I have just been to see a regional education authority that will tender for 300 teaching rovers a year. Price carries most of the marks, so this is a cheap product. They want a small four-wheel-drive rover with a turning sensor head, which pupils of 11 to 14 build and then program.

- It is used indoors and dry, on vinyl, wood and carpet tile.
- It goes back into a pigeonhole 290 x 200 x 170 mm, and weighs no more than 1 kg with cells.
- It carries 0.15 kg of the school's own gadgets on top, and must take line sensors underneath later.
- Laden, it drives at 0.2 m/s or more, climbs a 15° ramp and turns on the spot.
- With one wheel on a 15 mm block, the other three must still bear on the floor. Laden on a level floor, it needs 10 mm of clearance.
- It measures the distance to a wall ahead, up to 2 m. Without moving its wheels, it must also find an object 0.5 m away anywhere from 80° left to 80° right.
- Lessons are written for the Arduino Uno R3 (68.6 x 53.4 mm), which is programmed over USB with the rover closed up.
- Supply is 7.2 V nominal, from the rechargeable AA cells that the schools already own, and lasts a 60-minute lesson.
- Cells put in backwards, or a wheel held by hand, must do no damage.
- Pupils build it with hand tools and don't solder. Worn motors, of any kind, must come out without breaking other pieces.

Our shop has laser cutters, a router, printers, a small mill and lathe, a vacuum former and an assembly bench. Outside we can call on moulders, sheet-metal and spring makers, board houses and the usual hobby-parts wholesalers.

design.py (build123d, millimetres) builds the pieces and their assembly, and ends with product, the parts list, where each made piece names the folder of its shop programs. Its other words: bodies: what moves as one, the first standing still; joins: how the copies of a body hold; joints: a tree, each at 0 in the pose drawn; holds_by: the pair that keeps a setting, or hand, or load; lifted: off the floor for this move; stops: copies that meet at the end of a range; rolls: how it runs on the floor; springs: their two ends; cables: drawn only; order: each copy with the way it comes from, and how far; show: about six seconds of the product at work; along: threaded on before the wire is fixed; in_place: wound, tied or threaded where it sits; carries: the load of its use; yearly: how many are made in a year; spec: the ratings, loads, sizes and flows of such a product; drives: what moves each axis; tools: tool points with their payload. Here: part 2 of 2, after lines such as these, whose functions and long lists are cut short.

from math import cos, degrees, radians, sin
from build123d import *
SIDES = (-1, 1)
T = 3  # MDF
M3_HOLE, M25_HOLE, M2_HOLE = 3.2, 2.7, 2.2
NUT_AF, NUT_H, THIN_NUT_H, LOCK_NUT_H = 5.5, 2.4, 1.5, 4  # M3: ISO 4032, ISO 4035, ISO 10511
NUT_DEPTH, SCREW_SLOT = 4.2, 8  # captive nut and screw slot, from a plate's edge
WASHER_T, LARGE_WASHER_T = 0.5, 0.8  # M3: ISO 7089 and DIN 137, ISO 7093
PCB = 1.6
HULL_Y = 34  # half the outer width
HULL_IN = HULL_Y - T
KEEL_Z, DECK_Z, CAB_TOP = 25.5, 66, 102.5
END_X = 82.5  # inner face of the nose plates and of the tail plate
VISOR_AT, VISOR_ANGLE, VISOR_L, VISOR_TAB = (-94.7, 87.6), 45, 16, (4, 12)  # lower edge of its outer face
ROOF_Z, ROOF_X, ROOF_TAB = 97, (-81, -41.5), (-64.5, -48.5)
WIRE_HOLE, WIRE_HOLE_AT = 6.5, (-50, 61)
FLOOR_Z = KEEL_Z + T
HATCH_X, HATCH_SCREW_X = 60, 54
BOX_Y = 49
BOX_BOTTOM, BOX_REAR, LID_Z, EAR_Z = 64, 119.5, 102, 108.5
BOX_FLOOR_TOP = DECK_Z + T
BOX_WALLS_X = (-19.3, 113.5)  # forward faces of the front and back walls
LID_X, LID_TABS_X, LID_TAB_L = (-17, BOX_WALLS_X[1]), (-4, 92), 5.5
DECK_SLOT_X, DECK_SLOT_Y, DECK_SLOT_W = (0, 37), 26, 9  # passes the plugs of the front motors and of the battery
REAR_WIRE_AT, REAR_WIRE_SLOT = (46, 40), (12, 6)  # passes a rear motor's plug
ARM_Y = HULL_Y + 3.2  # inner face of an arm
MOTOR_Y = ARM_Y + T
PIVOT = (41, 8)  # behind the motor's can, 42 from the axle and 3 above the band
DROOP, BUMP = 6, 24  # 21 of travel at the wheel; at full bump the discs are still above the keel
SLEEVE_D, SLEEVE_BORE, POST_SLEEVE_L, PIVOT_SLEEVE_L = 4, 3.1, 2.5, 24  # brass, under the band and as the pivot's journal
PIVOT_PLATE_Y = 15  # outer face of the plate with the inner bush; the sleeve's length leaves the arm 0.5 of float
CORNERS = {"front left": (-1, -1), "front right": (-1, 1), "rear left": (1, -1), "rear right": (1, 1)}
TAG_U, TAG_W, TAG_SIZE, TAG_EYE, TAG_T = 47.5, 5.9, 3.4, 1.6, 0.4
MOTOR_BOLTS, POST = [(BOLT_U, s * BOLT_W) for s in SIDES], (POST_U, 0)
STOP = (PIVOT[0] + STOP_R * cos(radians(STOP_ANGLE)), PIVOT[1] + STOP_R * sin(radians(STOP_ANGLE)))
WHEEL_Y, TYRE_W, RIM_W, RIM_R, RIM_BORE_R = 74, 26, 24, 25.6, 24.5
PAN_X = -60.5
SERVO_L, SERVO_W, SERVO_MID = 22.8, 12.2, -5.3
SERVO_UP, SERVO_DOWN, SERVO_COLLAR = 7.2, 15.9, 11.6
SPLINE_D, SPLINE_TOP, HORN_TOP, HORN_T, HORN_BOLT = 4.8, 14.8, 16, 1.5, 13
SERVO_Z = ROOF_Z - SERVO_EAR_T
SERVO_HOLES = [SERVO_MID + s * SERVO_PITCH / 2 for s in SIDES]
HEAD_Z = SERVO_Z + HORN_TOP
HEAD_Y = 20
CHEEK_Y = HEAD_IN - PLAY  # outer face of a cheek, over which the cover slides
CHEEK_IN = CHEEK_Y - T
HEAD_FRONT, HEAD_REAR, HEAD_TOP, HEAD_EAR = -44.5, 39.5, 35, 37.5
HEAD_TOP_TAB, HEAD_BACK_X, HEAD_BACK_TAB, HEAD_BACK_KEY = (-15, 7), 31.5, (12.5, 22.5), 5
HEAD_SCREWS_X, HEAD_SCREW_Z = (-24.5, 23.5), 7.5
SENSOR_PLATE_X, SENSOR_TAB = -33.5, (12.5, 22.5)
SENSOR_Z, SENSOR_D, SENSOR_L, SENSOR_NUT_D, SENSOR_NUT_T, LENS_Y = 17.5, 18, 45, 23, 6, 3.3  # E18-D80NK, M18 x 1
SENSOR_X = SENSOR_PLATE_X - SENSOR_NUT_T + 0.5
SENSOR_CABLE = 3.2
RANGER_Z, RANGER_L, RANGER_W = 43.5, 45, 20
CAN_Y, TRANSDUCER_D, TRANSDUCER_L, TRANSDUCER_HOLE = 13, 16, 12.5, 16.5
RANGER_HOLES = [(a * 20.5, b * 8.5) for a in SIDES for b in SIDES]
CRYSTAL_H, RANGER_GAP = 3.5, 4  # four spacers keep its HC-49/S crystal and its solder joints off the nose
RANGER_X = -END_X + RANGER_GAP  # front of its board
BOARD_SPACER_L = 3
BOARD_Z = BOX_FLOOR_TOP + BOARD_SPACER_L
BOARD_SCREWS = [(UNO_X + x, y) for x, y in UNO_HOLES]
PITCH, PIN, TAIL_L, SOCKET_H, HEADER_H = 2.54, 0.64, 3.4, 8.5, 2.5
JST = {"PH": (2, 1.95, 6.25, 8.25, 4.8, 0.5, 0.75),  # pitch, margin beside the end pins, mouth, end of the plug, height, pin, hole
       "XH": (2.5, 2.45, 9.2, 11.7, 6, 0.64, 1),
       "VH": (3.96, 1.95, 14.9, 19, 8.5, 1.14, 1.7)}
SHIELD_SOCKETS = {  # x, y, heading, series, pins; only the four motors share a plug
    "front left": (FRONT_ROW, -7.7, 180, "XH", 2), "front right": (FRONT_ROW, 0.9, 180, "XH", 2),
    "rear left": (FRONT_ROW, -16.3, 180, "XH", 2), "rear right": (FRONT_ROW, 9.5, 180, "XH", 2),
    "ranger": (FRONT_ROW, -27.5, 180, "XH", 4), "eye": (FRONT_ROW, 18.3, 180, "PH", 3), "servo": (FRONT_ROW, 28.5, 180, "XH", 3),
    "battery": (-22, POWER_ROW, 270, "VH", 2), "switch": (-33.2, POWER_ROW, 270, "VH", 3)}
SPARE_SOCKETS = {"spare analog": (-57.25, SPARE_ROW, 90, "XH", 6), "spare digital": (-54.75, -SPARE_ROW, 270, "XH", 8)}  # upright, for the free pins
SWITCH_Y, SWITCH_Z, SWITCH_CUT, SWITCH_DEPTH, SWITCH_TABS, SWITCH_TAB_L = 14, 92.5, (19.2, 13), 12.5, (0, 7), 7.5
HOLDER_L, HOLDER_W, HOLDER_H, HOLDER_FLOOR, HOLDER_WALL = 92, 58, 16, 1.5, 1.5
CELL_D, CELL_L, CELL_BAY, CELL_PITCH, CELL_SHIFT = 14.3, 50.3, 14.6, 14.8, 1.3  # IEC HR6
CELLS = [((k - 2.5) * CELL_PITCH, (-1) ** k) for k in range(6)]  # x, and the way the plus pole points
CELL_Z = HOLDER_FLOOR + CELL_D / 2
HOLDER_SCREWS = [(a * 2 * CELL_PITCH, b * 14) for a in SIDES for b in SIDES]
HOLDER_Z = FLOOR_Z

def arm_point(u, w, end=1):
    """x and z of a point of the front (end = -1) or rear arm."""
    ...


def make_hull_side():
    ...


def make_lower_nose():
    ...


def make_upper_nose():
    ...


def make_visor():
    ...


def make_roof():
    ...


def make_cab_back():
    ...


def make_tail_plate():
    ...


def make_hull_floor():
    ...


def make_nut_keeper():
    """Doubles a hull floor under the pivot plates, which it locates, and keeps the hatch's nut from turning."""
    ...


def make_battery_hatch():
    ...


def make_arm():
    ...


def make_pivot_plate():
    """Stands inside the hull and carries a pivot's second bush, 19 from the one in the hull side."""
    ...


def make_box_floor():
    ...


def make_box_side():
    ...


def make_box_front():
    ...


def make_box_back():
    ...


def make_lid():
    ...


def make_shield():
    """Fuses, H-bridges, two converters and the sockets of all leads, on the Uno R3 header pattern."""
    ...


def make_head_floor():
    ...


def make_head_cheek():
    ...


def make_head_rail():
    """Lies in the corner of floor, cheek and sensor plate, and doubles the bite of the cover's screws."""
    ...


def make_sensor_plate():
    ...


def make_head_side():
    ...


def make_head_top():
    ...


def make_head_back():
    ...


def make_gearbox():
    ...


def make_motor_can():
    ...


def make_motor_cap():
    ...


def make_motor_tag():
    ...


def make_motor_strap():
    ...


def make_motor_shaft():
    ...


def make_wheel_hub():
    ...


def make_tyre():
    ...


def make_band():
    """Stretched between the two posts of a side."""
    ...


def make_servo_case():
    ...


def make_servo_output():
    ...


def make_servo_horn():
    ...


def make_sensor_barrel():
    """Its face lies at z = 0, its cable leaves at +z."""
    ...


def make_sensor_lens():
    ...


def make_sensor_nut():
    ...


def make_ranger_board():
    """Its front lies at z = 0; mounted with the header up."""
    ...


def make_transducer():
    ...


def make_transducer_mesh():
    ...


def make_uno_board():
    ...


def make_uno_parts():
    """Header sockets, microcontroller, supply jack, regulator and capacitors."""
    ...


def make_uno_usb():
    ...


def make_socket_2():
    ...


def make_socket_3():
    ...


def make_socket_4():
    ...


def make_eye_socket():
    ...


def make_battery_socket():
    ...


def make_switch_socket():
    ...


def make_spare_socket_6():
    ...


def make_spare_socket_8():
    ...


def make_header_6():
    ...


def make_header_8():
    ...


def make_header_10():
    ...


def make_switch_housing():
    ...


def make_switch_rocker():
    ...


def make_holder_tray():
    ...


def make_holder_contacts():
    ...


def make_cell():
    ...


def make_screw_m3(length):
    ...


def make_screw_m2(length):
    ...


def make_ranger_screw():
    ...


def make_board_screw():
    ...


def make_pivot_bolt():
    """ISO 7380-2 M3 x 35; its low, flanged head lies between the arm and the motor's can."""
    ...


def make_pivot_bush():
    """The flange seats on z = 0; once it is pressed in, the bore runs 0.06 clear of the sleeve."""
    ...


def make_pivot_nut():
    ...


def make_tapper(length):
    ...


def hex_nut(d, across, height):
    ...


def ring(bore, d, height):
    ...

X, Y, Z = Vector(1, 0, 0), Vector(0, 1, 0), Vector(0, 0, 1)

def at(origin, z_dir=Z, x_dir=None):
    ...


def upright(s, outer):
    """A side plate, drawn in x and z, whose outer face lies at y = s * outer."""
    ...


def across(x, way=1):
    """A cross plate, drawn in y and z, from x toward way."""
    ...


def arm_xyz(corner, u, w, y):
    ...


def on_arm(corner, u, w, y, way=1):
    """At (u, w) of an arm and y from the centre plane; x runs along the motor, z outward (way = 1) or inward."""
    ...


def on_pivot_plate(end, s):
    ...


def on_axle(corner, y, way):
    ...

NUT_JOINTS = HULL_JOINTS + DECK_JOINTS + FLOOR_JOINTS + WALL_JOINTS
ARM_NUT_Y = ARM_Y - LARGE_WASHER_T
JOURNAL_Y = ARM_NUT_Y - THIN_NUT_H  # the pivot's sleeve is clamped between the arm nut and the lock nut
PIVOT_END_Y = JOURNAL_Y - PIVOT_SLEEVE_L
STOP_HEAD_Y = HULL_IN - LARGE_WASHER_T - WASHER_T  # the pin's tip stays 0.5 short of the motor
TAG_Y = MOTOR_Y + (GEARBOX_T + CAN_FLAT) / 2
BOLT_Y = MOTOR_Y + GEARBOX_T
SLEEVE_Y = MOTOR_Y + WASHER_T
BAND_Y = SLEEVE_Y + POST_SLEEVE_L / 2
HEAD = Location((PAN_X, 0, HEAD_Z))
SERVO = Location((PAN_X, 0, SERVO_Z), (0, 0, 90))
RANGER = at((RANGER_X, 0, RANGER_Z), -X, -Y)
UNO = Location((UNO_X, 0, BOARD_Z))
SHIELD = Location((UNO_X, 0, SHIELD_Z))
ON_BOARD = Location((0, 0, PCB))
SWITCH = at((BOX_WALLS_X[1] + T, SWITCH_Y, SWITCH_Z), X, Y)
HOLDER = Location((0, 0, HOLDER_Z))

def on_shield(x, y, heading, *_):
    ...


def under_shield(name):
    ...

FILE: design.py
if __name__ == "__main__":
    hull_side, hull_floor, nut_keeper = make_hull_side(), make_hull_floor(), make_nut_keeper()
    arm, pivot_plate, pivot_bolt, ranger_screw = make_arm(), make_pivot_plate(), make_pivot_bolt(), make_ranger_screw()
    box_side, head_rail, head_cheek, head_side = make_box_side(), make_head_rail(), make_head_cheek(), make_head_side()
    gearbox, motor_can, motor_cap, motor_tag = make_gearbox(), make_motor_can(), make_motor_cap(), make_motor_tag()
    motor_strap, motor_shaft, wheel_hub, tyre, band = make_motor_strap(), make_motor_shaft(), make_wheel_hub(), make_tyre(), make_band()
    transducer, transducer_mesh, sensor_lens, sensor_nut = make_transducer(), make_transducer_mesh(), make_sensor_lens(), make_sensor_nut()
    socket_2, header_8, cell, pivot_bush, pivot_nut = make_socket_2(), make_header_8(), make_cell(), make_pivot_bush(), make_pivot_nut()
    m3 = {length: make_screw_m3(length) for length in (8, 10, 25)}
    horn_bolt, holder_screw, board_screw = make_screw_m2(10), make_screw_m2(6), make_board_screw()
    short_tapper, long_tapper = make_tapper(6.5), make_tapper(9.5)
    nut, thin_nut, board_nut = hex_nut(3, NUT_AF, NUT_H), hex_nut(3, NUT_AF, THIN_NUT_H), hex_nut(2.5, 5, 2)
    horn_nut, holder_nut, ranger_nut = hex_nut(2, 4, 1.6), hex_nut(2, 4, 1), hex_nut(1.6, 3.2, 1.3)
    washer, large_washer, wave_washer = ring(3.2, 7, WASHER_T), ring(3.2, 9, LARGE_WASHER_T), ring(3.2, 7, WASHER_T)
    post_sleeve, pivot_sleeve = ring(SLEEVE_BORE, SLEEVE_D, POST_SLEEVE_L), ring(SLEEVE_BORE, SLEEVE_D, PIVOT_SLEEVE_L)
    board_spacer, ranger_spacer = ring(M25_HOLE, 5, BOARD_SPACER_L), ring(M2_HOLE, 4, RANGER_GAP)
    slope = Vector(cos(radians(VISOR_ANGLE)), 0, sin(radians(VISOR_ANGLE)))

    assembly = Compound(children=[
        *[upright(s, HULL_Y) * hull_side for s in SIDES],  # Hull side
        across(-END_X, -1) * make_lower_nose(),  # Lower nose-1
        across(-END_X, -1) * make_upper_nose(),  # Upper nose-1
        at((VISOR_AT[0], 0, VISOR_AT[1]), Y.cross(slope), slope) * make_visor(),  # Visor-1
        Location((0, 0, ROOF_Z)) * make_roof(),  # Roof-1
        across(ROOF_X[1]) * make_cab_back(),  # Cab back-1
        across(END_X) * make_tail_plate(),  # Tail plate-1
        *[at((0, 0, FLOOR_Z), Z, X * end) * hull_floor for end in SIDES],  # Hull floor
        *[at((0, 0, FLOOR_Z + T), Z, X * end) * nut_keeper for end in SIDES],  # Nut keeper
        Location((0, 0, KEEL_Z)) * make_battery_hatch(),  # Battery hatch-1
        Location((0, 0, DECK_Z)) * make_box_floor(),  # Box floor-1
        *[upright(s, BOX_Y) * box_side for s in SIDES],  # Box side
        across(BOX_WALLS_X[0]) * make_box_front(),  # Box front-1
        across(BOX_WALLS_X[1]) * make_box_back(),  # Box back-1
        Location((0, 0, LID_Z)) * make_lid(),  # Lid-1
        HEAD * make_head_floor(),  # Head floor-1
        *[HEAD * upright(s, CHEEK_Y) * head_cheek for s in SIDES],  # Head cheek
        *[HEAD * upright(s, CHEEK_IN) * head_rail for s in SIDES],  # Head rail
        HEAD * across(SENSOR_PLATE_X) * make_sensor_plate(),  # Sensor plate-1
        *[HEAD * upright(s, HEAD_Y) * head_side for s in SIDES],  # Head side
        HEAD * Location((0, 0, HEAD_TOP - T)) * make_head_top(),  # Head top-1
        HEAD * across(HEAD_BACK_X) * make_head_back(),  # Head back-1
        *[on_arm(c, 0, 0, ARM_Y + T / 2, end * s) * Location((0, 0, -T / 2)) * arm for c, (end, s) in CORNERS.items()],  # Arm
        *[on_pivot_plate(end, s) * pivot_plate for end, s in CORNERS.values()],  # Pivot plate
        *[on_arm(c, 0, 0, MOTOR_Y) * gearbox for c in CORNERS],  # Gearbox
        *[on_arm(c, 0, 0, MOTOR_Y) * motor_can for c in CORNERS],  # Motor can
        *[on_arm(c, 0, 0, MOTOR_Y) * motor_cap for c in CORNERS],  # Motor cap
        *[on_arm(c, 0, 0, MOTOR_Y) * motor_strap for c in CORNERS],  # Motor strap
        *[on_arm(c, TAG_U, s * TAG_W, TAG_Y) * motor_tag for c in CORNERS for s in SIDES],  # Motor tag
        *[on_axle(c, MOTOR_Y, s) * motor_shaft for c, (_, s) in CORNERS.items()],  # Motor shaft
        *[on_axle(c, WHEEL_Y, s) * wheel_hub for c, (_, s) in CORNERS.items()],  # Wheel hub
        *[on_axle(c, WHEEL_Y, -end) * tyre for c, (end, _) in CORNERS.items()],  # Tyre
        *[at((0, s * BAND_Y, arm_point(*POST)[1]), Y) * band for s in SIDES],  # Rubber band
        SERVO * make_servo_case(),  # Servo case-1
        Location((PAN_X, 0, SERVO_Z)) * make_servo_output(),  # Servo output-1
        Location((PAN_X, 0, SERVO_Z)) * make_servo_horn(),  # Servo horn-1
        HEAD * at((SENSOR_X, 0, SENSOR_Z), X) * make_sensor_barrel(),  # Sensor barrel-1
        *[HEAD * at((SENSOR_X + 3, s * LENS_Y, SENSOR_Z), -X) * sensor_lens for s in SIDES],  # Sensor lens
        *[HEAD * at((x, 0, SENSOR_Z), X) * sensor_nut for x in (SENSOR_PLATE_X - SENSOR_NUT_T, SENSOR_PLATE_X + T)],  # Sensor nut
        RANGER * make_ranger_board(),  # Ranger board-1
        *[RANGER * Location((s * CAN_Y, 0, 0)) * transducer for s in SIDES],  # Transducer
        *[RANGER * Location((s * CAN_Y, 0, TRANSDUCER_L - 3)) * transducer_mesh for s in SIDES],  # Transducer mesh
        UNO * make_uno_board(),  # Uno board-1
        UNO * ON_BOARD * make_uno_parts(),  # Uno parts-1
        UNO * ON_BOARD * make_uno_usb(),  # Uno USB socket-1
        SHIELD * make_shield(),  # Shield-1
        under_shield("analog") * make_header_6(),  # Pin header 6-1
        *[under_shield(name) * header_8 for name in ("power", "low")],  # Pin header 8
        under_shield("high") * make_header_10(),  # Pin header 10-1
        *[on_shield(*SHIELD_SOCKETS[c]) * socket_2 for c in CORNERS],  # Socket 2
        on_shield(*SHIELD_SOCKETS["servo"]) * make_socket_3(),  # Socket 3-1
        on_shield(*SHIELD_SOCKETS["ranger"]) * make_socket_4(),  # Socket 4-1
        on_shield(*SHIELD_SOCKETS["eye"]) * make_eye_socket(),  # Eye socket-1
        on_shield(*SHIELD_SOCKETS["battery"]) * make_battery_socket(),  # Battery socket-1
        on_shield(*SHIELD_SOCKETS["switch"]) * make_switch_socket(),  # Switch socket-1
        on_shield(*SPARE_SOCKETS["spare analog"]) * make_spare_socket_6(),  # Spare socket 6-1
        on_shield(*SPARE_SOCKETS["spare digital"]) * make_spare_socket_8(),  # Spare socket 8-1
        SWITCH * make_switch_housing(),  # Switch housing-1
        SWITCH * Location((0, 0, 1), (0, -10, 0)) * make_switch_rocker(),  # Switch rocker-1
        HOLDER * make_holder_tray(),  # Holder tray-1
        HOLDER * make_holder_contacts(),  # Holder contacts-1
        *[HOLDER * at((x, way * (CELL_SHIFT - CELL_L / 2), CELL_Z), Y * way) * cell for x, way in CELLS],  # Cell
        *[at(place, out) * m3[10] for place, out, _ in NUT_JOINTS],  # Panel screw
        *[at((end * HATCH_SCREW_X, 0, KEEL_Z), -Z) * m3[10] for end in SIDES],  # Hatch screw
        *[at(Vector(place) - out * (T + NUT_DEPTH), -out, normal) * nut for place, out, normal in NUT_JOINTS],  # Panel nut
        *[Location((end * HATCH_SCREW_X, 0, FLOOR_Z + T)) * nut for end in SIDES],  # Hatch nut
        *[on_arm(c, *PIVOT, MOTOR_Y) * pivot_bolt for c in CORNERS],  # Pivot bolt
        *[on_arm(c, *PIVOT, ARM_Y, -1) * large_washer for c in CORNERS],  # Outer washer
        *[on_arm(c, *PIVOT, ARM_NUT_Y, -1) * thin_nut for c in CORNERS],  # Arm nut
        *[on_arm(c, *PIVOT, JOURNAL_Y, -1) * pivot_sleeve for c in CORNERS],  # Pivot sleeve
        *[on_arm(c, *PIVOT, y, way) * pivot_bush for y, way in ((HULL_Y, 1), (PIVOT_PLATE_Y - T, -1)) for c in CORNERS],  # Pivot bush
        *[on_arm(c, *PIVOT, PIVOT_END_Y, -1) * washer for c in CORNERS],  # Inner washer
        *[on_arm(c, *PIVOT, PIVOT_END_Y - WASHER_T, -1) * pivot_nut for c in CORNERS],  # Pivot nut
        *[on_arm(c, *bolt, ARM_Y, -1) * m3[25] for c in CORNERS for bolt in MOTOR_BOLTS],  # Motor bolt
        *[on_arm(c, *bolt, BOLT_Y) * nut for c in CORNERS for bolt in MOTOR_BOLTS],  # Motor nut
        *[on_arm(c, *POST, SLEEVE_Y + POST_SLEEVE_L) * m3[8] for c in CORNERS],  # Band post
        *[on_arm(c, *POST, SLEEVE_Y) * post_sleeve for c in CORNERS],  # Post sleeve
        *[on_arm(c, *POST, MOTOR_Y) * washer for c in CORNERS],  # Post washer
        *[on_arm(c, *POST, ARM_Y, -1) * thin_nut for c in CORNERS],  # Post nut
        *[on_arm(c, *STOP, STOP_HEAD_Y, -1) * m3[10] for c in CORNERS],  # Stop pin
        *[on_arm(c, *STOP, STOP_HEAD_Y) * wave_washer for c in CORNERS],  # Stop spring washer
        *[on_arm(c, *STOP, HULL_IN, -1) * large_washer for c in CORNERS],  # Stop washer
        *[on_arm(c, *STOP, HULL_Y) * nut for c in CORNERS],  # Stop nut
        *[RANGER * Location((x, y, 0)) * ranger_spacer for x, y in RANGER_HOLES],  # Ranger spacer
        *[RANGER * Location((x, y, RANGER_GAP + T)) * ranger_screw for x, y in RANGER_HOLES],  # Ranger screw
        *[RANGER * at((x, y, -PCB), -Z) * ranger_nut for x, y in RANGER_HOLES],  # Ranger nut
        *[SERVO * at((x, 0, 0), -Z) * short_tapper for x in SERVO_HOLES],  # Servo screw
        HEAD * make_screw_m2(5),  # Horn screw-1
        *[HEAD * at((s * HORN_BOLT, 0, -HORN_T), -Z) * horn_bolt for s in SIDES],  # Horn bolt
        *[HEAD * Location((s * HORN_BOLT, 0, T)) * horn_nut for s in SIDES],  # Horn nut
        *[HEAD * at((x, s * HEAD_Y, HEAD_SCREW_Z), Y * s) * long_tapper for s in SIDES for x in HEAD_SCREWS_X],  # Head screw
        *[Location((x, y, BOX_FLOOR_TOP)) * board_spacer for x, y in BOARD_SCREWS],  # Board spacer
        *[Location((x, y, BOARD_Z + PCB)) * board_screw for x, y in BOARD_SCREWS],  # Board screw
        *[at((x, y, DECK_Z), -Z) * board_nut for x, y in BOARD_SCREWS],  # Board nut
        *[HOLDER * Location((x, y, HOLDER_FLOOR)) * holder_screw for x, y in HOLDER_SCREWS],  # Holder screw
        *[at((x, y, KEEL_Z), -Z) * holder_nut for x, y in HOLDER_SCREWS],  # Holder nut
    ])


# ======== The product

def copies(name, *numbers):
    return [f"{name}-{n}" for n in numbers]


def every(name, count):
    return copies(name, *range(1, count + 1))


def share(name, corner, each=1):
    """The copies that belong to corner number 1 to 4."""
    return copies(name, *range((corner - 1) * each + 1, corner * each + 1))


def put(names, way=Z, travel=20):
    return {"put": [names] if isinstance(names, str) else names, "from": list(way), "travel": travel}


def unit(name, material, finish, grams, **more):
    return {"bought": name, "material": material, "finish": finish, "grams": grams, **more}


MDF_PIECES = ["Hull side", "Lower nose", "Upper nose", "Visor", "Roof", "Cab back", "Tail plate", "Hull floor", "Nut keeper",
              "Battery hatch", "Arm", "Pivot plate", "Box floor", "Box side", "Box front", "Box back", "Lid", "Head floor", "Head cheek", "Head rail",
              "Sensor plate", "Head side", "Head top", "Head back"]
GEARMOTOR = "TT gear motor 1:120, 3-6 V, 80 rpm, 0.17 N m and 1 A stalled, shaft on both sides"
WHEEL = "TT robot wheel 66 x 26, six spokes, rubber tyre"
SERVO_UNIT = "hobby servo SG90 micro 9 g, 4.8-6 V, plastic gears, 0.15 N m"
EYE = "infrared proximity sensor E18-D80NK, M18 x 1, 5 V 25 mA"
RANGER_UNIT = "ultrasonic ranger module HC-SR04, 5 V 15 mA"
UNO_UNIT = "controller board Arduino Uno R3, 7-12 V"
SWITCH_UNIT = "rocker switch 21 x 15 for panels to 3 mm, 1-pole, 6 A"
HOLDER_UNIT = "battery holder 6 x AA, flat, 92 x 58 x 16, leads, plus contacts recessed 0.6 between ribs"
YELLOW, BLACK, BLUE = "#e8b410 plastic", "black plastic", "#1c5fb0 plastic"
MOTOR_PARTS = (("Gearbox", 1), ("Motor can", 1), ("Motor cap", 1), ("Motor strap", 1), ("Motor tag", 2))
ARM_PARTS = (*MOTOR_PARTS, ("Motor bolt", 2), ("Motor nut", 2),
             *[(name, 1) for name in ("Arm", "Pivot bolt", "Outer washer", "Arm nut", "Pivot sleeve", "Inner washer", "Pivot nut",
                                      "Band post", "Post sleeve", "Post washer", "Post nut")])
NUMBERED = [(n, corner, *CORNERS[corner]) for n, corner in enumerate(CORNERS, 1)]
SENSOR_PARTS = ["Sensor barrel-1", *every("Sensor lens", 2)]
HEADERS = ["Pin header 6-1", *every("Pin header 8", 2), "Pin header 10-1"]
CONNECTORS = [*every("Socket 2", 4), "Socket 3-1", "Socket 4-1", "Eye socket-1", "Battery socket-1", "Switch socket-1", "Spare socket 6-1", "Spare socket 8-1"]


def arm_steps(n, corner, end, s):
    """Builds an arm with its motor and slides it into its bushes. The arm nut locks the bolt to the arm, so the lock nut needs
    only one spanner; it lies 8 beyond the hatch's edge, within a finger's reach."""
    out = Y * s
    motor = [copy for name, each in MOTOR_PARTS for copy in share(name, n, each)] + share("Motor shaft", n)
    through_hatch = [list(out * -6), [-15 * end, 0, -6], list(Z * -30)]
    return [{"group": f"{corner} arm", "steps": [
                put(f"Arm-{n}"), *[put(f"{name}-{n}", out) for name in ("Post washer", "Post sleeve", "Band post")], put(f"Post nut-{n}", -out),
                put(f"Pivot bolt-{n}", out, 40), *[put(f"{name}-{n}", -out, 35) for name in ("Outer washer", "Arm nut", "Pivot sleeve")],
                put(motor, out), put(share("Motor bolt", n, 2), -out, 30), put(share("Motor nut", n, 2), out)]},
            put(f"@{corner} arm", out, 35), *[{"put": [f"{name}-{n}"], "path": through_hatch} for name in ("Inner washer", "Pivot nut")]]


def side_steps(n, s):
    """Gives a hull side its two bushes and stop pins."""
    out, ends = Y * s, (n, n + 2)
    return {"group": f"side {n}", "steps": [
        put(f"Hull side-{n}"), put(copies("Pivot bush", *ends), out),
        *[put(copies(name, *ends), -out) for name in ("Stop washer", "Stop spring washer", "Stop pin")], put(copies("Stop nut", *ends), out)]}


def floor_steps(n):
    """Glues up a hull floor with its keeper and its two pivot plates."""
    left, right = 2 * n - 1, 2 * n
    return {"group": f"floor {n}", "steps": [
        put(f"Hull floor-{n}"), put(f"Nut keeper-{n}"), put(f"Hatch nut-{n}"), put(copies("Pivot plate", left, right)),
        put(f"Pivot bush-{left + 4}", Y, 10), put(f"Pivot bush-{right + 4}", -Y, 10)]}



WIRE, POWER_WIRE, SIGNAL_WIRE = 1.2, 1.6, 1.1  # 24, 20 and 26 AWG
RED, BROWN, ORANGE, GREEN, WHITE = "red plastic", "brown plastic", "orange plastic", "green plastic", "white plastic"


def cable(d, finish, stations):
    """Each station is (body, point) or (body, point, direction); without a direction the cable runs smoothly through."""
    points = [Vector(station[1]) for station in stations]
    ways = [Vector(station[2]) if len(station) > 2 else (points[k + 1] - points[k]).normalized() + (points[k] - points[k - 1]).normalized()
            for k, station in enumerate(stations)]
    return {"d": d, "finish": finish, "through": [[station[0], list(p), list(way.normalized())] for station, p, way in zip(stations, points, ways)]}


def in_hull(*points):
    return [("hull", p) for p in points]


def plug_mouth(name, offset):
    """The station at which a wire enters its plug, offset pins from the middle."""
    pitch, _, _, plug, height, *_ = JST[SHIELD_SOCKETS[name][3]]
    end, inside = ((on_shield(*SHIELD_SOCKETS[name]) * Location((x, offset * pitch, height / 2))).position for x in (plug, 0))
    return "hull", end, inside - end


def motor_wire(corner, tag):
    """From the upper (tag = 1, blue, pin 1) or lower tag (yellow) to the shield. A front pair is threaded before its contacts are latched in the plug."""
    end, s = CORNERS[corner]
    body, start = f"{corner} arm", arm_xyz(corner, TAG_U + TAG_T, tag * TAG_W, TAG_Y + TAG_SIZE / 2)
    along = Vector(arm_xyz(corner, 1, 0, 0)) - Vector(arm_xyz(corner, 0, 0, 0))
    gap, plug = 0.7 * tag, plug_mouth(corner, -tag / 2)
    if end < 0:
        loop = [(-33.5, 55, 49.8), (-22.5, 51, 50.5), (-22, 44, 52.5), (-31, 42, 55.5)] if tag > 0 else [(-33, 55.5, 38.5), (-23.5, 50.5, 44), (-25, 47, 50), (-34, 45, 54.5)]
        x, z = WIRE_HOLE_AT
        inside = [(-44, 42, 58.4 + gap), (x, HULL_Y - 1, z + gap - 0.5), (x + 2, 25, z + gap - 1), (-40, 21 - gap, 60 + gap), (-12, 25 - gap, 59),
                  (4 + gap, DECK_SLOT_Y - gap, DECK_Z + T / 2), (6 + gap, 17, 77 - gap)]
    else:
        loop = [(40.5, 55.5, 51), (39.5, 48.5, 54)] if tag > 0 else [(37.5, 56, 40.5), (36.5, 51, 45.5), (40.5, 46.5, 52.5)]
        x, y = REAR_WIRE_AT
        inside = [(44.5 - gap, 42, 60), (x - gap, y, DECK_Z + T / 2), (41 - gap, 42.5, 79 - gap),  # this bow pays out what the arm's swing takes
                  (26, 41, 80 - gap), (14, 30, 80 - gap)]
    loop, inside = ([(a, s * b, c) for a, b, c in points] for points in (loop, inside))
    return cable(WIRE, BLUE if tag > 0 else YELLOW,
                 [(body, start, along), (body, loop[0]), *in_hull(*loop[1:], *inside, plug[1] + Vector(-12, 2 * s, -3)), plug])


def battery_wire(finish, k):
    """Its loop in the hull lets the hatch be taken out and laid beside the rover."""
    plug = plug_mouth("battery", k)
    return cable(POWER_WIRE, finish, [
        ("hull", (HOLDER_L / 2, -22 + 3 * k, HOLDER_Z + CELL_Z), X), ("hull", (52, -22 + 3 * k, 43), Z), ("hull", (45, -21 + 3 * k, 50), -X),
        *in_hull((18, -9.5, 52 + 2 * k), (9, -17.5, 54 + 2 * k), (22, -25.5, 57 + 2 * k), (31 - 2 * k, -DECK_SLOT_Y, DECK_Z + T / 2),
                 (40, -32, 75 + 2 * k), (60, -33, 76 + 2 * k), (78 + 3 * k, -38, 77 + 2 * k)),
        ("hull", plug[1] + Vector(-1, -15, -6), (0.3, 0, 1)), plug])


def switch_wire(tab, k):
    plug = plug_mouth("switch", k)
    return cable(POWER_WIRE, RED, [
        ("hull", (BOX_WALLS_X[1] + T - SWITCH_DEPTH - SWITCH_TAB_L, SWITCH_Y + tab, SWITCH_Z), -X), ("hull", (80 + 3 * k, 8 + tab, 97.5)),
        ("hull", plug[1] + Vector(-9, -4, 8), -Y), ("hull", plug[1] + Vector(-4.5, -11, 4), (1, 0, -0.9)), plug])


def servo_wire(finish, k):
    lift = Z * (k * SIGNAL_WIRE)
    return cable(SIGNAL_WIRE, finish, [
        ("hull", Vector(PAN_X, SERVO_MID + SERVO_L / 2, SERVO_Z - SERVO_DOWN + 4) + lift, Y),
        *in_hull(*[Vector(p) + lift for p in ((-54, 16, 84.5), (-40, 16.5, 88), (-18, 24.5, 88), (5, 27.5, 89))]), plug_mouth("servo", k)])

def ranger_wire(finish, k):
    """With its header up, the HC-SR04's pins run GND, ECHO, TRIG, VCC from +y to -y; the lead takes a half twist at the box's window."""
    way = (((-68, -5, 74), -Y), ((-52, -14, 77), -Y), ((-40, -15.5, 87), -Y), ((-18, -23.5, 85), Z), ((5, -26.5, 88), Y))
    return cable(SIGNAL_WIRE, finish, [
        ("hull", (RANGER_X + PCB + PITCH / 2, -k * PITCH, RANGER_Z + 22), Z),
        *in_hull(*[Vector(p) + aside * (k * SIGNAL_WIRE) for p, aside in way]),
        plug_mouth("ranger", -k)])


# The loop behind the cab pays out the 40 mm that the head takes at each end of its pan
EYE_CABLE = cable(SENSOR_CABLE, "black rubber", [
    ("head", (PAN_X + SENSOR_X + SENSOR_L + 6, 0, HEAD_Z + SENSOR_Z), X), ("head", (PAN_X + HEAD_BACK_X + T, 0, HEAD_Z + SENSOR_Z), X),
    ("head", (-14, -1.5, 116.5), (0, -0.1, -1)), ("hull", (-27, -5, 96), (-0.3, -0.1, -1)),
    ("hull", (-32, -8, 68), -Z), ("hull", (-32.5, 4, 56), Y), ("hull", (-33, 16, 68), Z), ("hull", (-19, 17, 82), X),
    *in_hull((5, 17.5, 86.5)), plug_mouth("eye", 0)])


product = {
    "name": "Laser-cut MDF rover with four sprung, driven wheels and a panning head",
    "yearly": 300,
    "pieces": {
        **{name: {"folder": name.lower().replace(" ", "_"), "material": "MDF", "finish": "MDF"} for name in MDF_PIECES},
        "Shield": {"folder": "shield", "material": "FR4", "finish": "green"},
        "Gearbox": unit(GEARMOTOR, "ABS", YELLOW, 11),
        "Motor can": unit(GEARMOTOR, "steel", "zinc steel", 16),
        "Motor cap": unit(GEARMOTOR, "PA6", BLACK, 2),
        "Motor strap": unit(GEARMOTOR, "PC", "white plastic", 0.4, flexible=True),
        "Motor tag": unit(GEARMOTOR, "brass", "brass", 0.05),
        "Motor shaft": unit(GEARMOTOR, "nylon", "white plastic", 1),
        "Wheel hub": unit(WHEEL, "nylon", YELLOW, 14),
        "Tyre": unit(WHEEL, "rubber", "black rubber", 16),
        "Rubber band": unit("rubber band 25 x 3 x 2, stretched to 69 flat length: 11 N", "rubber NR", "#d9b26a rubber", 0.3),
        "Servo case": unit(SERVO_UNIT, "PC", BLUE, 8.3),
        "Servo output": unit(SERVO_UNIT, "nylon", "white plastic", 0.4,
                             threads=[{"male": False, "d": 2, "pitch": 0.4, "from": [0, 0, SPLINE_TOP], "to": [0, 0, SPLINE_TOP - 5]}]),
        "Servo horn": unit("servo horn, two arms, 21-tooth spline", "nylon", BLACK, 0.4),
        "Sensor barrel": unit(EYE, "ABS", BLACK, 18, threads=[{"male": True, "d": SENSOR_D, "pitch": 1, "from": [0, 0, 0], "to": [0, 0, 19]}]),
        "Sensor lens": unit(EYE, "acrylic", "#59616b plastic", 0.1),
        "Sensor nut": unit("plastic sensor nut M18 x 1", "PA6", "#24282e plastic", 1.1,
                           threads=[{"male": False, "d": SENSOR_D, "pitch": 1, "from": [0, 0, 0], "to": [0, 0, SENSOR_NUT_T]}]),
        "Ranger board": unit(RANGER_UNIT, "FR4", BLUE, 4.5),
        "Transducer": unit(RANGER_UNIT, "aluminium", "aluminium", 1.9),
        "Transducer mesh": unit(RANGER_UNIT, "steel", "dark grey paint", 0.1),
        "Uno board": unit(UNO_UNIT, "FR4", "#0f7b8a plastic", 11),
        "Uno parts": unit(UNO_UNIT, "PBT", BLACK, 11),
        "Uno USB socket": unit(UNO_UNIT, "steel", "nickel", 3),
        **{f"Pin header {n}": unit(f"shield pin strip, {n} pins at 2.54 mm, short tails", "brass", BLACK, 0.06 * n) for n in (6, 8, 10)},
        **{f"Socket {n}": unit(f"JST XH {n}-pin side-entry socket with keyed plug, 3 A", "PA6", WHITE, 0.2 * n) for n in (2, 3, 4)},
        **{f"Spare socket {n}": unit(f"JST XH {n}-pin top-entry socket, 3 A", "PA6", WHITE, 0.1 * n) for n in (6, 8)},
        "Eye socket": unit("JST PH 3-pin side-entry socket with keyed plug, 2 A", "PA6", WHITE, 0.4),
        "Battery socket": unit("JST VH 2-pin side-entry socket with keyed plug, 10 A", "PA6", WHITE, 1.3),
        "Switch socket": unit("JST VH 3-pin side-entry socket with keyed plug, 10 A", "PA6", WHITE, 1.8),
        "Switch housing": unit(SWITCH_UNIT, "PA6", BLACK, 2.8),
        "Switch rocker": unit(SWITCH_UNIT, "PA6", BLACK, 0.9),
        "Holder tray": unit(HOLDER_UNIT, "PP", BLACK, 18),
        "Holder contacts": unit(HOLDER_UNIT, "spring steel", "nickel", 3, flexible=True),
        "Cell": unit("battery cell AA, NiMH, 1.2 V, 2000 mAh", "steel", "green paint", 26),
        **{name: {"bought": f"ISO7045 {size}"} for name, size in (
            ("Panel screw", "M3x10"), ("Hatch screw", "M3x10"), ("Stop pin", "M3x10"), ("Motor bolt", "M3x25"), ("Band post", "M3x8"),
            ("Board screw", "M2.5x10"), ("Horn bolt", "M2x10"), ("Holder screw", "M2x6"), ("Horn screw", "M2x5"), ("Ranger screw", "M1.6x10"))},
        "Pivot bolt": unit("flanged button head screw ISO 7380-2 M3 x 35, class 10.9", "steel", "blackened steel", 1.9,
                           threads=[{"male": True, "d": 3, "pitch": 0.5, "from": [0, 0, 0], "to": [0, 0, -35]}]),
        **{name: {"bought": "ISO4032 M3"} for name in ("Panel nut", "Hatch nut", "Motor nut", "Stop nut")},
        **{name: {"bought": "ISO4035 M3"} for name in ("Arm nut", "Post nut")},
        "Pivot nut": {"bought": "ISO10511 M3"},
        "Board nut": {"bought": "ISO4032 M2.5"},
        "Horn nut": {"bought": "ISO4032 M2"},
        "Holder nut": {"bought": "ISO4035 M2"},
        "Ranger nut": {"bought": "ISO4032 M1.6"},
        **{name: {"bought": "ISO7089 M3"} for name in ("Post washer", "Inner washer")},
        **{name: unit("large or penny washer ISO7093 M3, 9 x 0.8, zinc steel", "steel", "zinc steel", 0.35) for name in ("Outer washer", "Stop washer")},
        "Stop spring washer": {"bought": "DIN137 M3"},
        "Pivot bush": unit("flanged plain bush 4 x 5.5 x 4, flange 9.5, plastic", "filled pa6 with solid lubricant", "#b89a68 plastic", 0.12),
        "Pivot sleeve": unit("spacer sleeve 3.1 x 4 x 24", "brass", "brass", 1),
        "Post sleeve": unit("spacer sleeve 3.1 x 4 x 2.5", "brass", "brass", 0.1),
        "Board spacer": unit("round spacer M2.5 x 3, bore 2.7, outside 5, nylon", "PA6", WHITE, 0.05),
        "Ranger spacer": unit("round spacer M2 x 4, bore 2.2, outside 4, nylon", "PA6", WHITE, 0.04),
        "Servo screw": {"bought": "TAPPING 2.2x6.5"},
        "Head screw": {"bought": "TAPPING 2.2x9.5"},
    },
    "bodies": {
        "hull": every("Hull side", 2),
        **{f"{corner} arm": [copy for name, each in ARM_PARTS for copy in share(name, n, each)] for n, corner, _, _ in NUMBERED},
        **{f"{corner} wheel": [f"Motor shaft-{n}", f"Wheel hub-{n}", f"Tyre-{n}"] for n, corner, _, _ in NUMBERED},
        "head": ["Head floor-1", *every("Head cheek", 2), "Sensor plate-1", *every("Head side", 2), "Head top-1", "Head back-1", *SENSOR_PARTS,
                 *every("Sensor nut", 2), "Servo output-1", "Servo horn-1", "Horn screw-1", *every("Horn bolt", 2), *every("Horn nut", 2), *every("Head screw", 4),
                 *every("Head rail", 2)],
        "rocker": ["Switch rocker-1"],
    },
    "joins": [
        *[[plate, side, "glue"] for side in every("Hull side", 2) for plate in ("Lower nose-1", "Upper nose-1", "Visor-1", "Roof-1", *every("Hull floor", 2))],
        *[[f"Nut keeper-{n}", other, "glue"] for n in (1, 2) for other in (f"Hull floor-{n}", f"Hatch nut-{n}")],
        *[[f"Pivot plate-{n}", f"Nut keeper-{1 if end < 0 else 2}", "glue"] for n, _, end, _ in NUMBERED],
        *[[f"Pivot bush-{n}", f"Hull side-{1 if s < 0 else 2}", "press"] for n, _, _, s in NUMBERED],
        *[[f"Pivot bush-{n + 4}", f"Pivot plate-{n}", "press"] for n in range(1, 5)],
        *[[f"Head rail-{n}", f"Head cheek-{n}", "glue"] for n in (1, 2)],
        *[[plate, cheek, "glue"] for cheek in every("Head cheek", 2) for plate in ("Head floor-1", "Sensor plate-1")],
        *[[plate, side, "glue"] for side in every("Head side", 2) for plate in ("Head top-1", "Head back-1")],
        *[["Lid-1", side, "rests"] for side in every("Box side", 2)],
        ["Lid-1", "Box back-1", "snap"],
        *[[f"Wheel hub-{n}", f"Motor shaft-{n}", "press"] for n in range(1, 5)],
        *[[part, "Shield-1", "solder"] for part in HEADERS + CONNECTORS],
        *[[header, "Uno parts-1", "press"] for header in HEADERS],  # plugged into sprung contacts, and pulled by hand
        *[[part, "Uno board-1", "solder"] for part in ("Uno parts-1", "Uno USB socket-1")],
        *[[cell, "Holder tray-1", "snap"] for cell in every("Cell", 6)],
        ["Switch housing-1", "Box back-1", "snap"],
    ],
    "joints": [
        *[{"name": f"{corner} suspension", "type": "hinge", "on": "hull", "moves": f"{corner} arm", "at": arm_xyz(corner, *PIVOT, HULL_IN),
           "axis": [0, -end, 0], "range": [-DROOP, BUMP], "lifted": True} for corner, (end, _) in CORNERS.items()],
        *[{"name": f"{corner} drive", "type": "hinge", "on": f"{corner} arm", "moves": f"{corner} wheel", "at": arm_xyz(corner, 0, 0, BOLT_Y),
           "axis": [0, -1, 0]} for corner in CORNERS],
        {"name": "head pan", "type": "hinge", "on": "hull", "moves": "head", "at": [PAN_X, 0, SERVO_Z + SERVO_COLLAR], "axis": [0, 0, 1], "range": [-90, 90]},
        {"name": "power switch", "type": "hinge", "on": "hull", "moves": "rocker", "at": [BOX_WALLS_X[1] + T + 1, SWITCH_Y, SWITCH_Z], "axis": [0, 0, 1],
         "range": [0, 20], "holds_by": ["Switch rocker-1", "Switch housing-1"]},
    ],
    "stops": [{"joint": f"{corner} suspension", "at": angle, "between": [f"Arm-{n}", f"Stop pin-{n}"]}
              for n, corner, _, _ in NUMBERED for angle in (-DROOP, BUMP)],
    "springs": [{"copy": f"Rubber band-{n}", "from": [f"front {side} arm", arm_xyz(f"front {side}", *POST, BAND_Y)],
                 "to": [f"rear {side} arm", arm_xyz(f"rear {side}", *POST, BAND_Y)]} for n, side in enumerate(("left", "right"), 1)],
    # Rated (0.33 A a motor, 420 degrees a second), the four wheels push 4.2 N; a 15 degree slope with the payload takes 2.9 N.
    # The peak is what the cells give with all four stalled, 0.85 A a motor; the speed is that without load at 6 V.
    # In a turn on the spot the arms shift most of the weight to one diagonal. With the payload, each of those two wheels
    # then takes 0.08 N m at a friction of 0.7, and 0.12 N m at 1.
    "drives": [
        *[{"joint": f"{corner} drive", "by": [f"Gearbox-{n}", f"Motor shaft-{n}"], "rated": 0.035, "peak": 0.14, "speed": 480} for n, corner, _, _ in NUMBERED],
        {"joint": "head pan", "by": ["Servo case-1", "Servo output-1"], "rated": 0.05, "peak": 0.15, "speed": 500},
    ],
    "rolls": {"along": [-1, 0, 0], "wheels": [[f"{corner} drive", f"Tyre-{n}"] for n, corner, _, _ in NUMBERED]},
    "tools": [{"on": "Lid-1", "at": [sum(LID_X) / 2, 0, LID_Z + T], "payload_kg": 0.15}],
    "carries": [{"on": ["Lid-1"], "newtons": 1.5}],
    "spec": {"grams": 750, "size": [256, 174, 148], "volts": 7.2},
    # Rails
    #   7.2 V: six nickel-metal hydride AA cells (0.3 ohm with holder and leads) > battery plug > resettable fuse (holds 3 A, trips at 5)
    #     > P-channel MOSFET, which blocks a reversed pack > rocker switch > both H-bridge chips and both converters.
    #     It carries 1.6 A at rated torque (6.7 V) and 4 A for a moment with all wheels and the servo stalled (6 V; 5.5 V on spent cells).
    #     The rocker is the stop button: it cuts every drive. Alkaline cells harm nothing, but give less torque as they run down.
    #   9 V, 0.15 A: an MT3608 step-up converter, which works from 2 V, for the Uno's VIN. Its diode keeps USB power away from the drives.
    #   5 V, 0.1 A: the Uno's own regulator, for the infrared sensor (25 mA), the ranger (15 mA), the bridges' logic and the two spare sockets.
    #   5 V, 2 A: an AP63205 step-down converter, which works from 3.8 V and holds 5 V from 5.3, for the servo alone (0.7 A stalled).
    # Drives and sensors
    #   Each motor has a bridge of a TB6612 (1.2 A, 3.2 A peak, 2.5 to 13.5 V), a plug with a blue and a yellow wire, and a resettable fuse
    #     that holds 0.5 A and trips at 1: it passes the few seconds of a turn on the spot (0.5 to 0.75 A), and cuts off a held wheel (1 A).
    #     The duty cycle keeps the motors at 6 V.
    #     Left chip: forward D3, back D5. Right chip: forward D11, back D6. Their own pull-downs keep them off during a reset.
    #   Servo: A1, three wires. Ranger: trigger D2, echo D4, four wires. Infrared sensor: A0, its three-core black cable.
    #   The spare sockets bring out 5 V, ground, A2 to A5, D7 to D10, D12 and D13 for line sensors and accessories.
    #   There are no brakes, wheel encoders or fans.
    "cables": [
        *[motor_wire(corner, tag) for corner in CORNERS for tag in SIDES],
        battery_wire(RED, 0.5), battery_wire(BLACK, -0.5), switch_wire(SWITCH_TABS[0], 1), switch_wire(SWITCH_TABS[1], -1),
        *[servo_wire(finish, k - 1) for k, finish in enumerate((BROWN, RED, ORANGE))],
        *[ranger_wire(finish, k - 1.5) for k, finish in enumerate((BLACK, WHITE, GREEN, RED))],
        EYE_CABLE,
    ],
    "order": [
        {"group": "nose", "steps": [
            put("Lower nose-1"), put(every("Ranger spacer", 4), X), put(["Ranger board-1", *every("Transducer", 2), *every("Transducer mesh", 2)], X),
            put(every("Ranger screw", 4), -X), put(every("Ranger nut", 4), X)]},
        {"group": "roof", "steps": [put("Roof-1"), put(["Servo case-1", "Servo output-1"], -Z), put(every("Servo screw", 2), -Z, 25)]},
        floor_steps(1), floor_steps(2), side_steps(1, -1), side_steps(2, 1),
        put("@side 2"),
        *[put(plate, -Y, 70) for plate in ("@floor 1", "@floor 2", "@nose", "Upper nose-1", "Visor-1", "@roof", "Cab back-1", "Tail plate-1")],
        put("@side 1", -Y),
        put(copies("Panel nut", 1, 2, 3, 4), X, 10), put(copies("Panel screw", 1, 3), -Y), put(copies("Panel screw", 2, 4), Y),
        put(copies("Panel nut", 5, 7), -Y, 10), put(copies("Panel nut", 6, 8), Y, 10),
        *[step for numbered in NUMBERED for step in arm_steps(*numbered)],
        {"put": every("Rubber band", 2), "in_place": "wound"},  # stretched over the posts' heads
        {"group": "box", "steps": [
            put("Box side-2"), put("Box floor-1", -Y, 100), put(["Box front-1", "Box back-1"], -Y, 100), put("Box side-1", -Y),
            put(copies("Panel nut", 9, 10, 11, 12), -Z, 10), put(copies("Panel nut", 13, 14), -X, 10), put(copies("Panel nut", 15, 16), X, 10),
            put(copies("Panel screw", 9, 11, 13, 15), -Y), put(copies("Panel screw", 10, 12, 14, 16), Y),
            put(every("Board spacer", 4), Z, 40), {"put": ["Uno board-1", "Uno parts-1", "Uno USB socket-1"], "path": [[-6, 0, 0], [0, 0, 40]]},
            put(every("Board screw", 4), Z, 45), put(every("Board nut", 4), -Z)]},
        put("@box", Z, 50), put(copies("Panel screw", 5, 6, 7, 8), Z, 45),
        {"group": "shield", "steps": [put("Shield-1"), put(HEADERS, -Z), put(CONNECTORS)]},
        put("@shield", Z, 35), put(["Switch housing-1", "Switch rocker-1"], X, 25),
        {"group": "head base", "steps": [
            put("Head cheek-2"), put("Sensor plate-1", -Y, 35), put("Head cheek-1", -Y), put("Head floor-1", -Z),
            put(every("Head rail", 2), Z, 35),
            put("Servo horn-1", -Z), put(every("Horn bolt", 2), -Z), put(every("Horn nut", 2), Z, 35)]},
        put("@head base"), put("Horn screw-1", Z, 40),
        put("Sensor nut-2", Z, 35), put(SENSOR_PARTS, -X, 60), put("Sensor nut-1", -X),
        {"group": "head cover", "steps": [put("Head side-2"), put("Head back-1", -Y, 45), put("Head top-1"), put("Head side-1", -Y)]},
        put("@head cover", Z, 40), put(copies("Head screw", 1, 2), -Y), put(copies("Head screw", 3, 4), Y),
        {"group": "battery", "steps": [
            put("Battery hatch-1"), put(["Holder tray-1", "Holder contacts-1"]), put(every("Holder screw", 4)), put(every("Holder nut", 4), -Z),
            put(every("Cell", 6))]},
        put("@battery", -Z, 25), put(every("Hatch screw", 2), -Z),
        *[put([f"Wheel hub-{n}", f"Tyre-{n}"], Y * s) for n, _, _, s in NUMBERED],
        {"put": ["Lid-1"], "path": [[LID_TAB_L, 0, 0], [0, 0, 20]]},
    ],
    "show": [
        {"move": {"roll": 250, "head pan": 60}, "seconds": 1.5},
        {"move": {"head pan": -75}, "seconds": 1},
        {"move": {"roll": 400, "head pan": 0, "front left suspension": 20, "front right suspension": 20}, "seconds": 1},
        {"move": {"roll": 590, "front left suspension": 0, "front right suspension": 0, "rear left suspension": 20, "rear right suspension": 20}, "seconds": 1},
        {"move": {"roll": 700, "rear left suspension": 0, "rear right suspension": 0, "head pan": 45}, "seconds": 1},
        {"move": {"head pan": 0}, "seconds": 0.5},
    ],
}
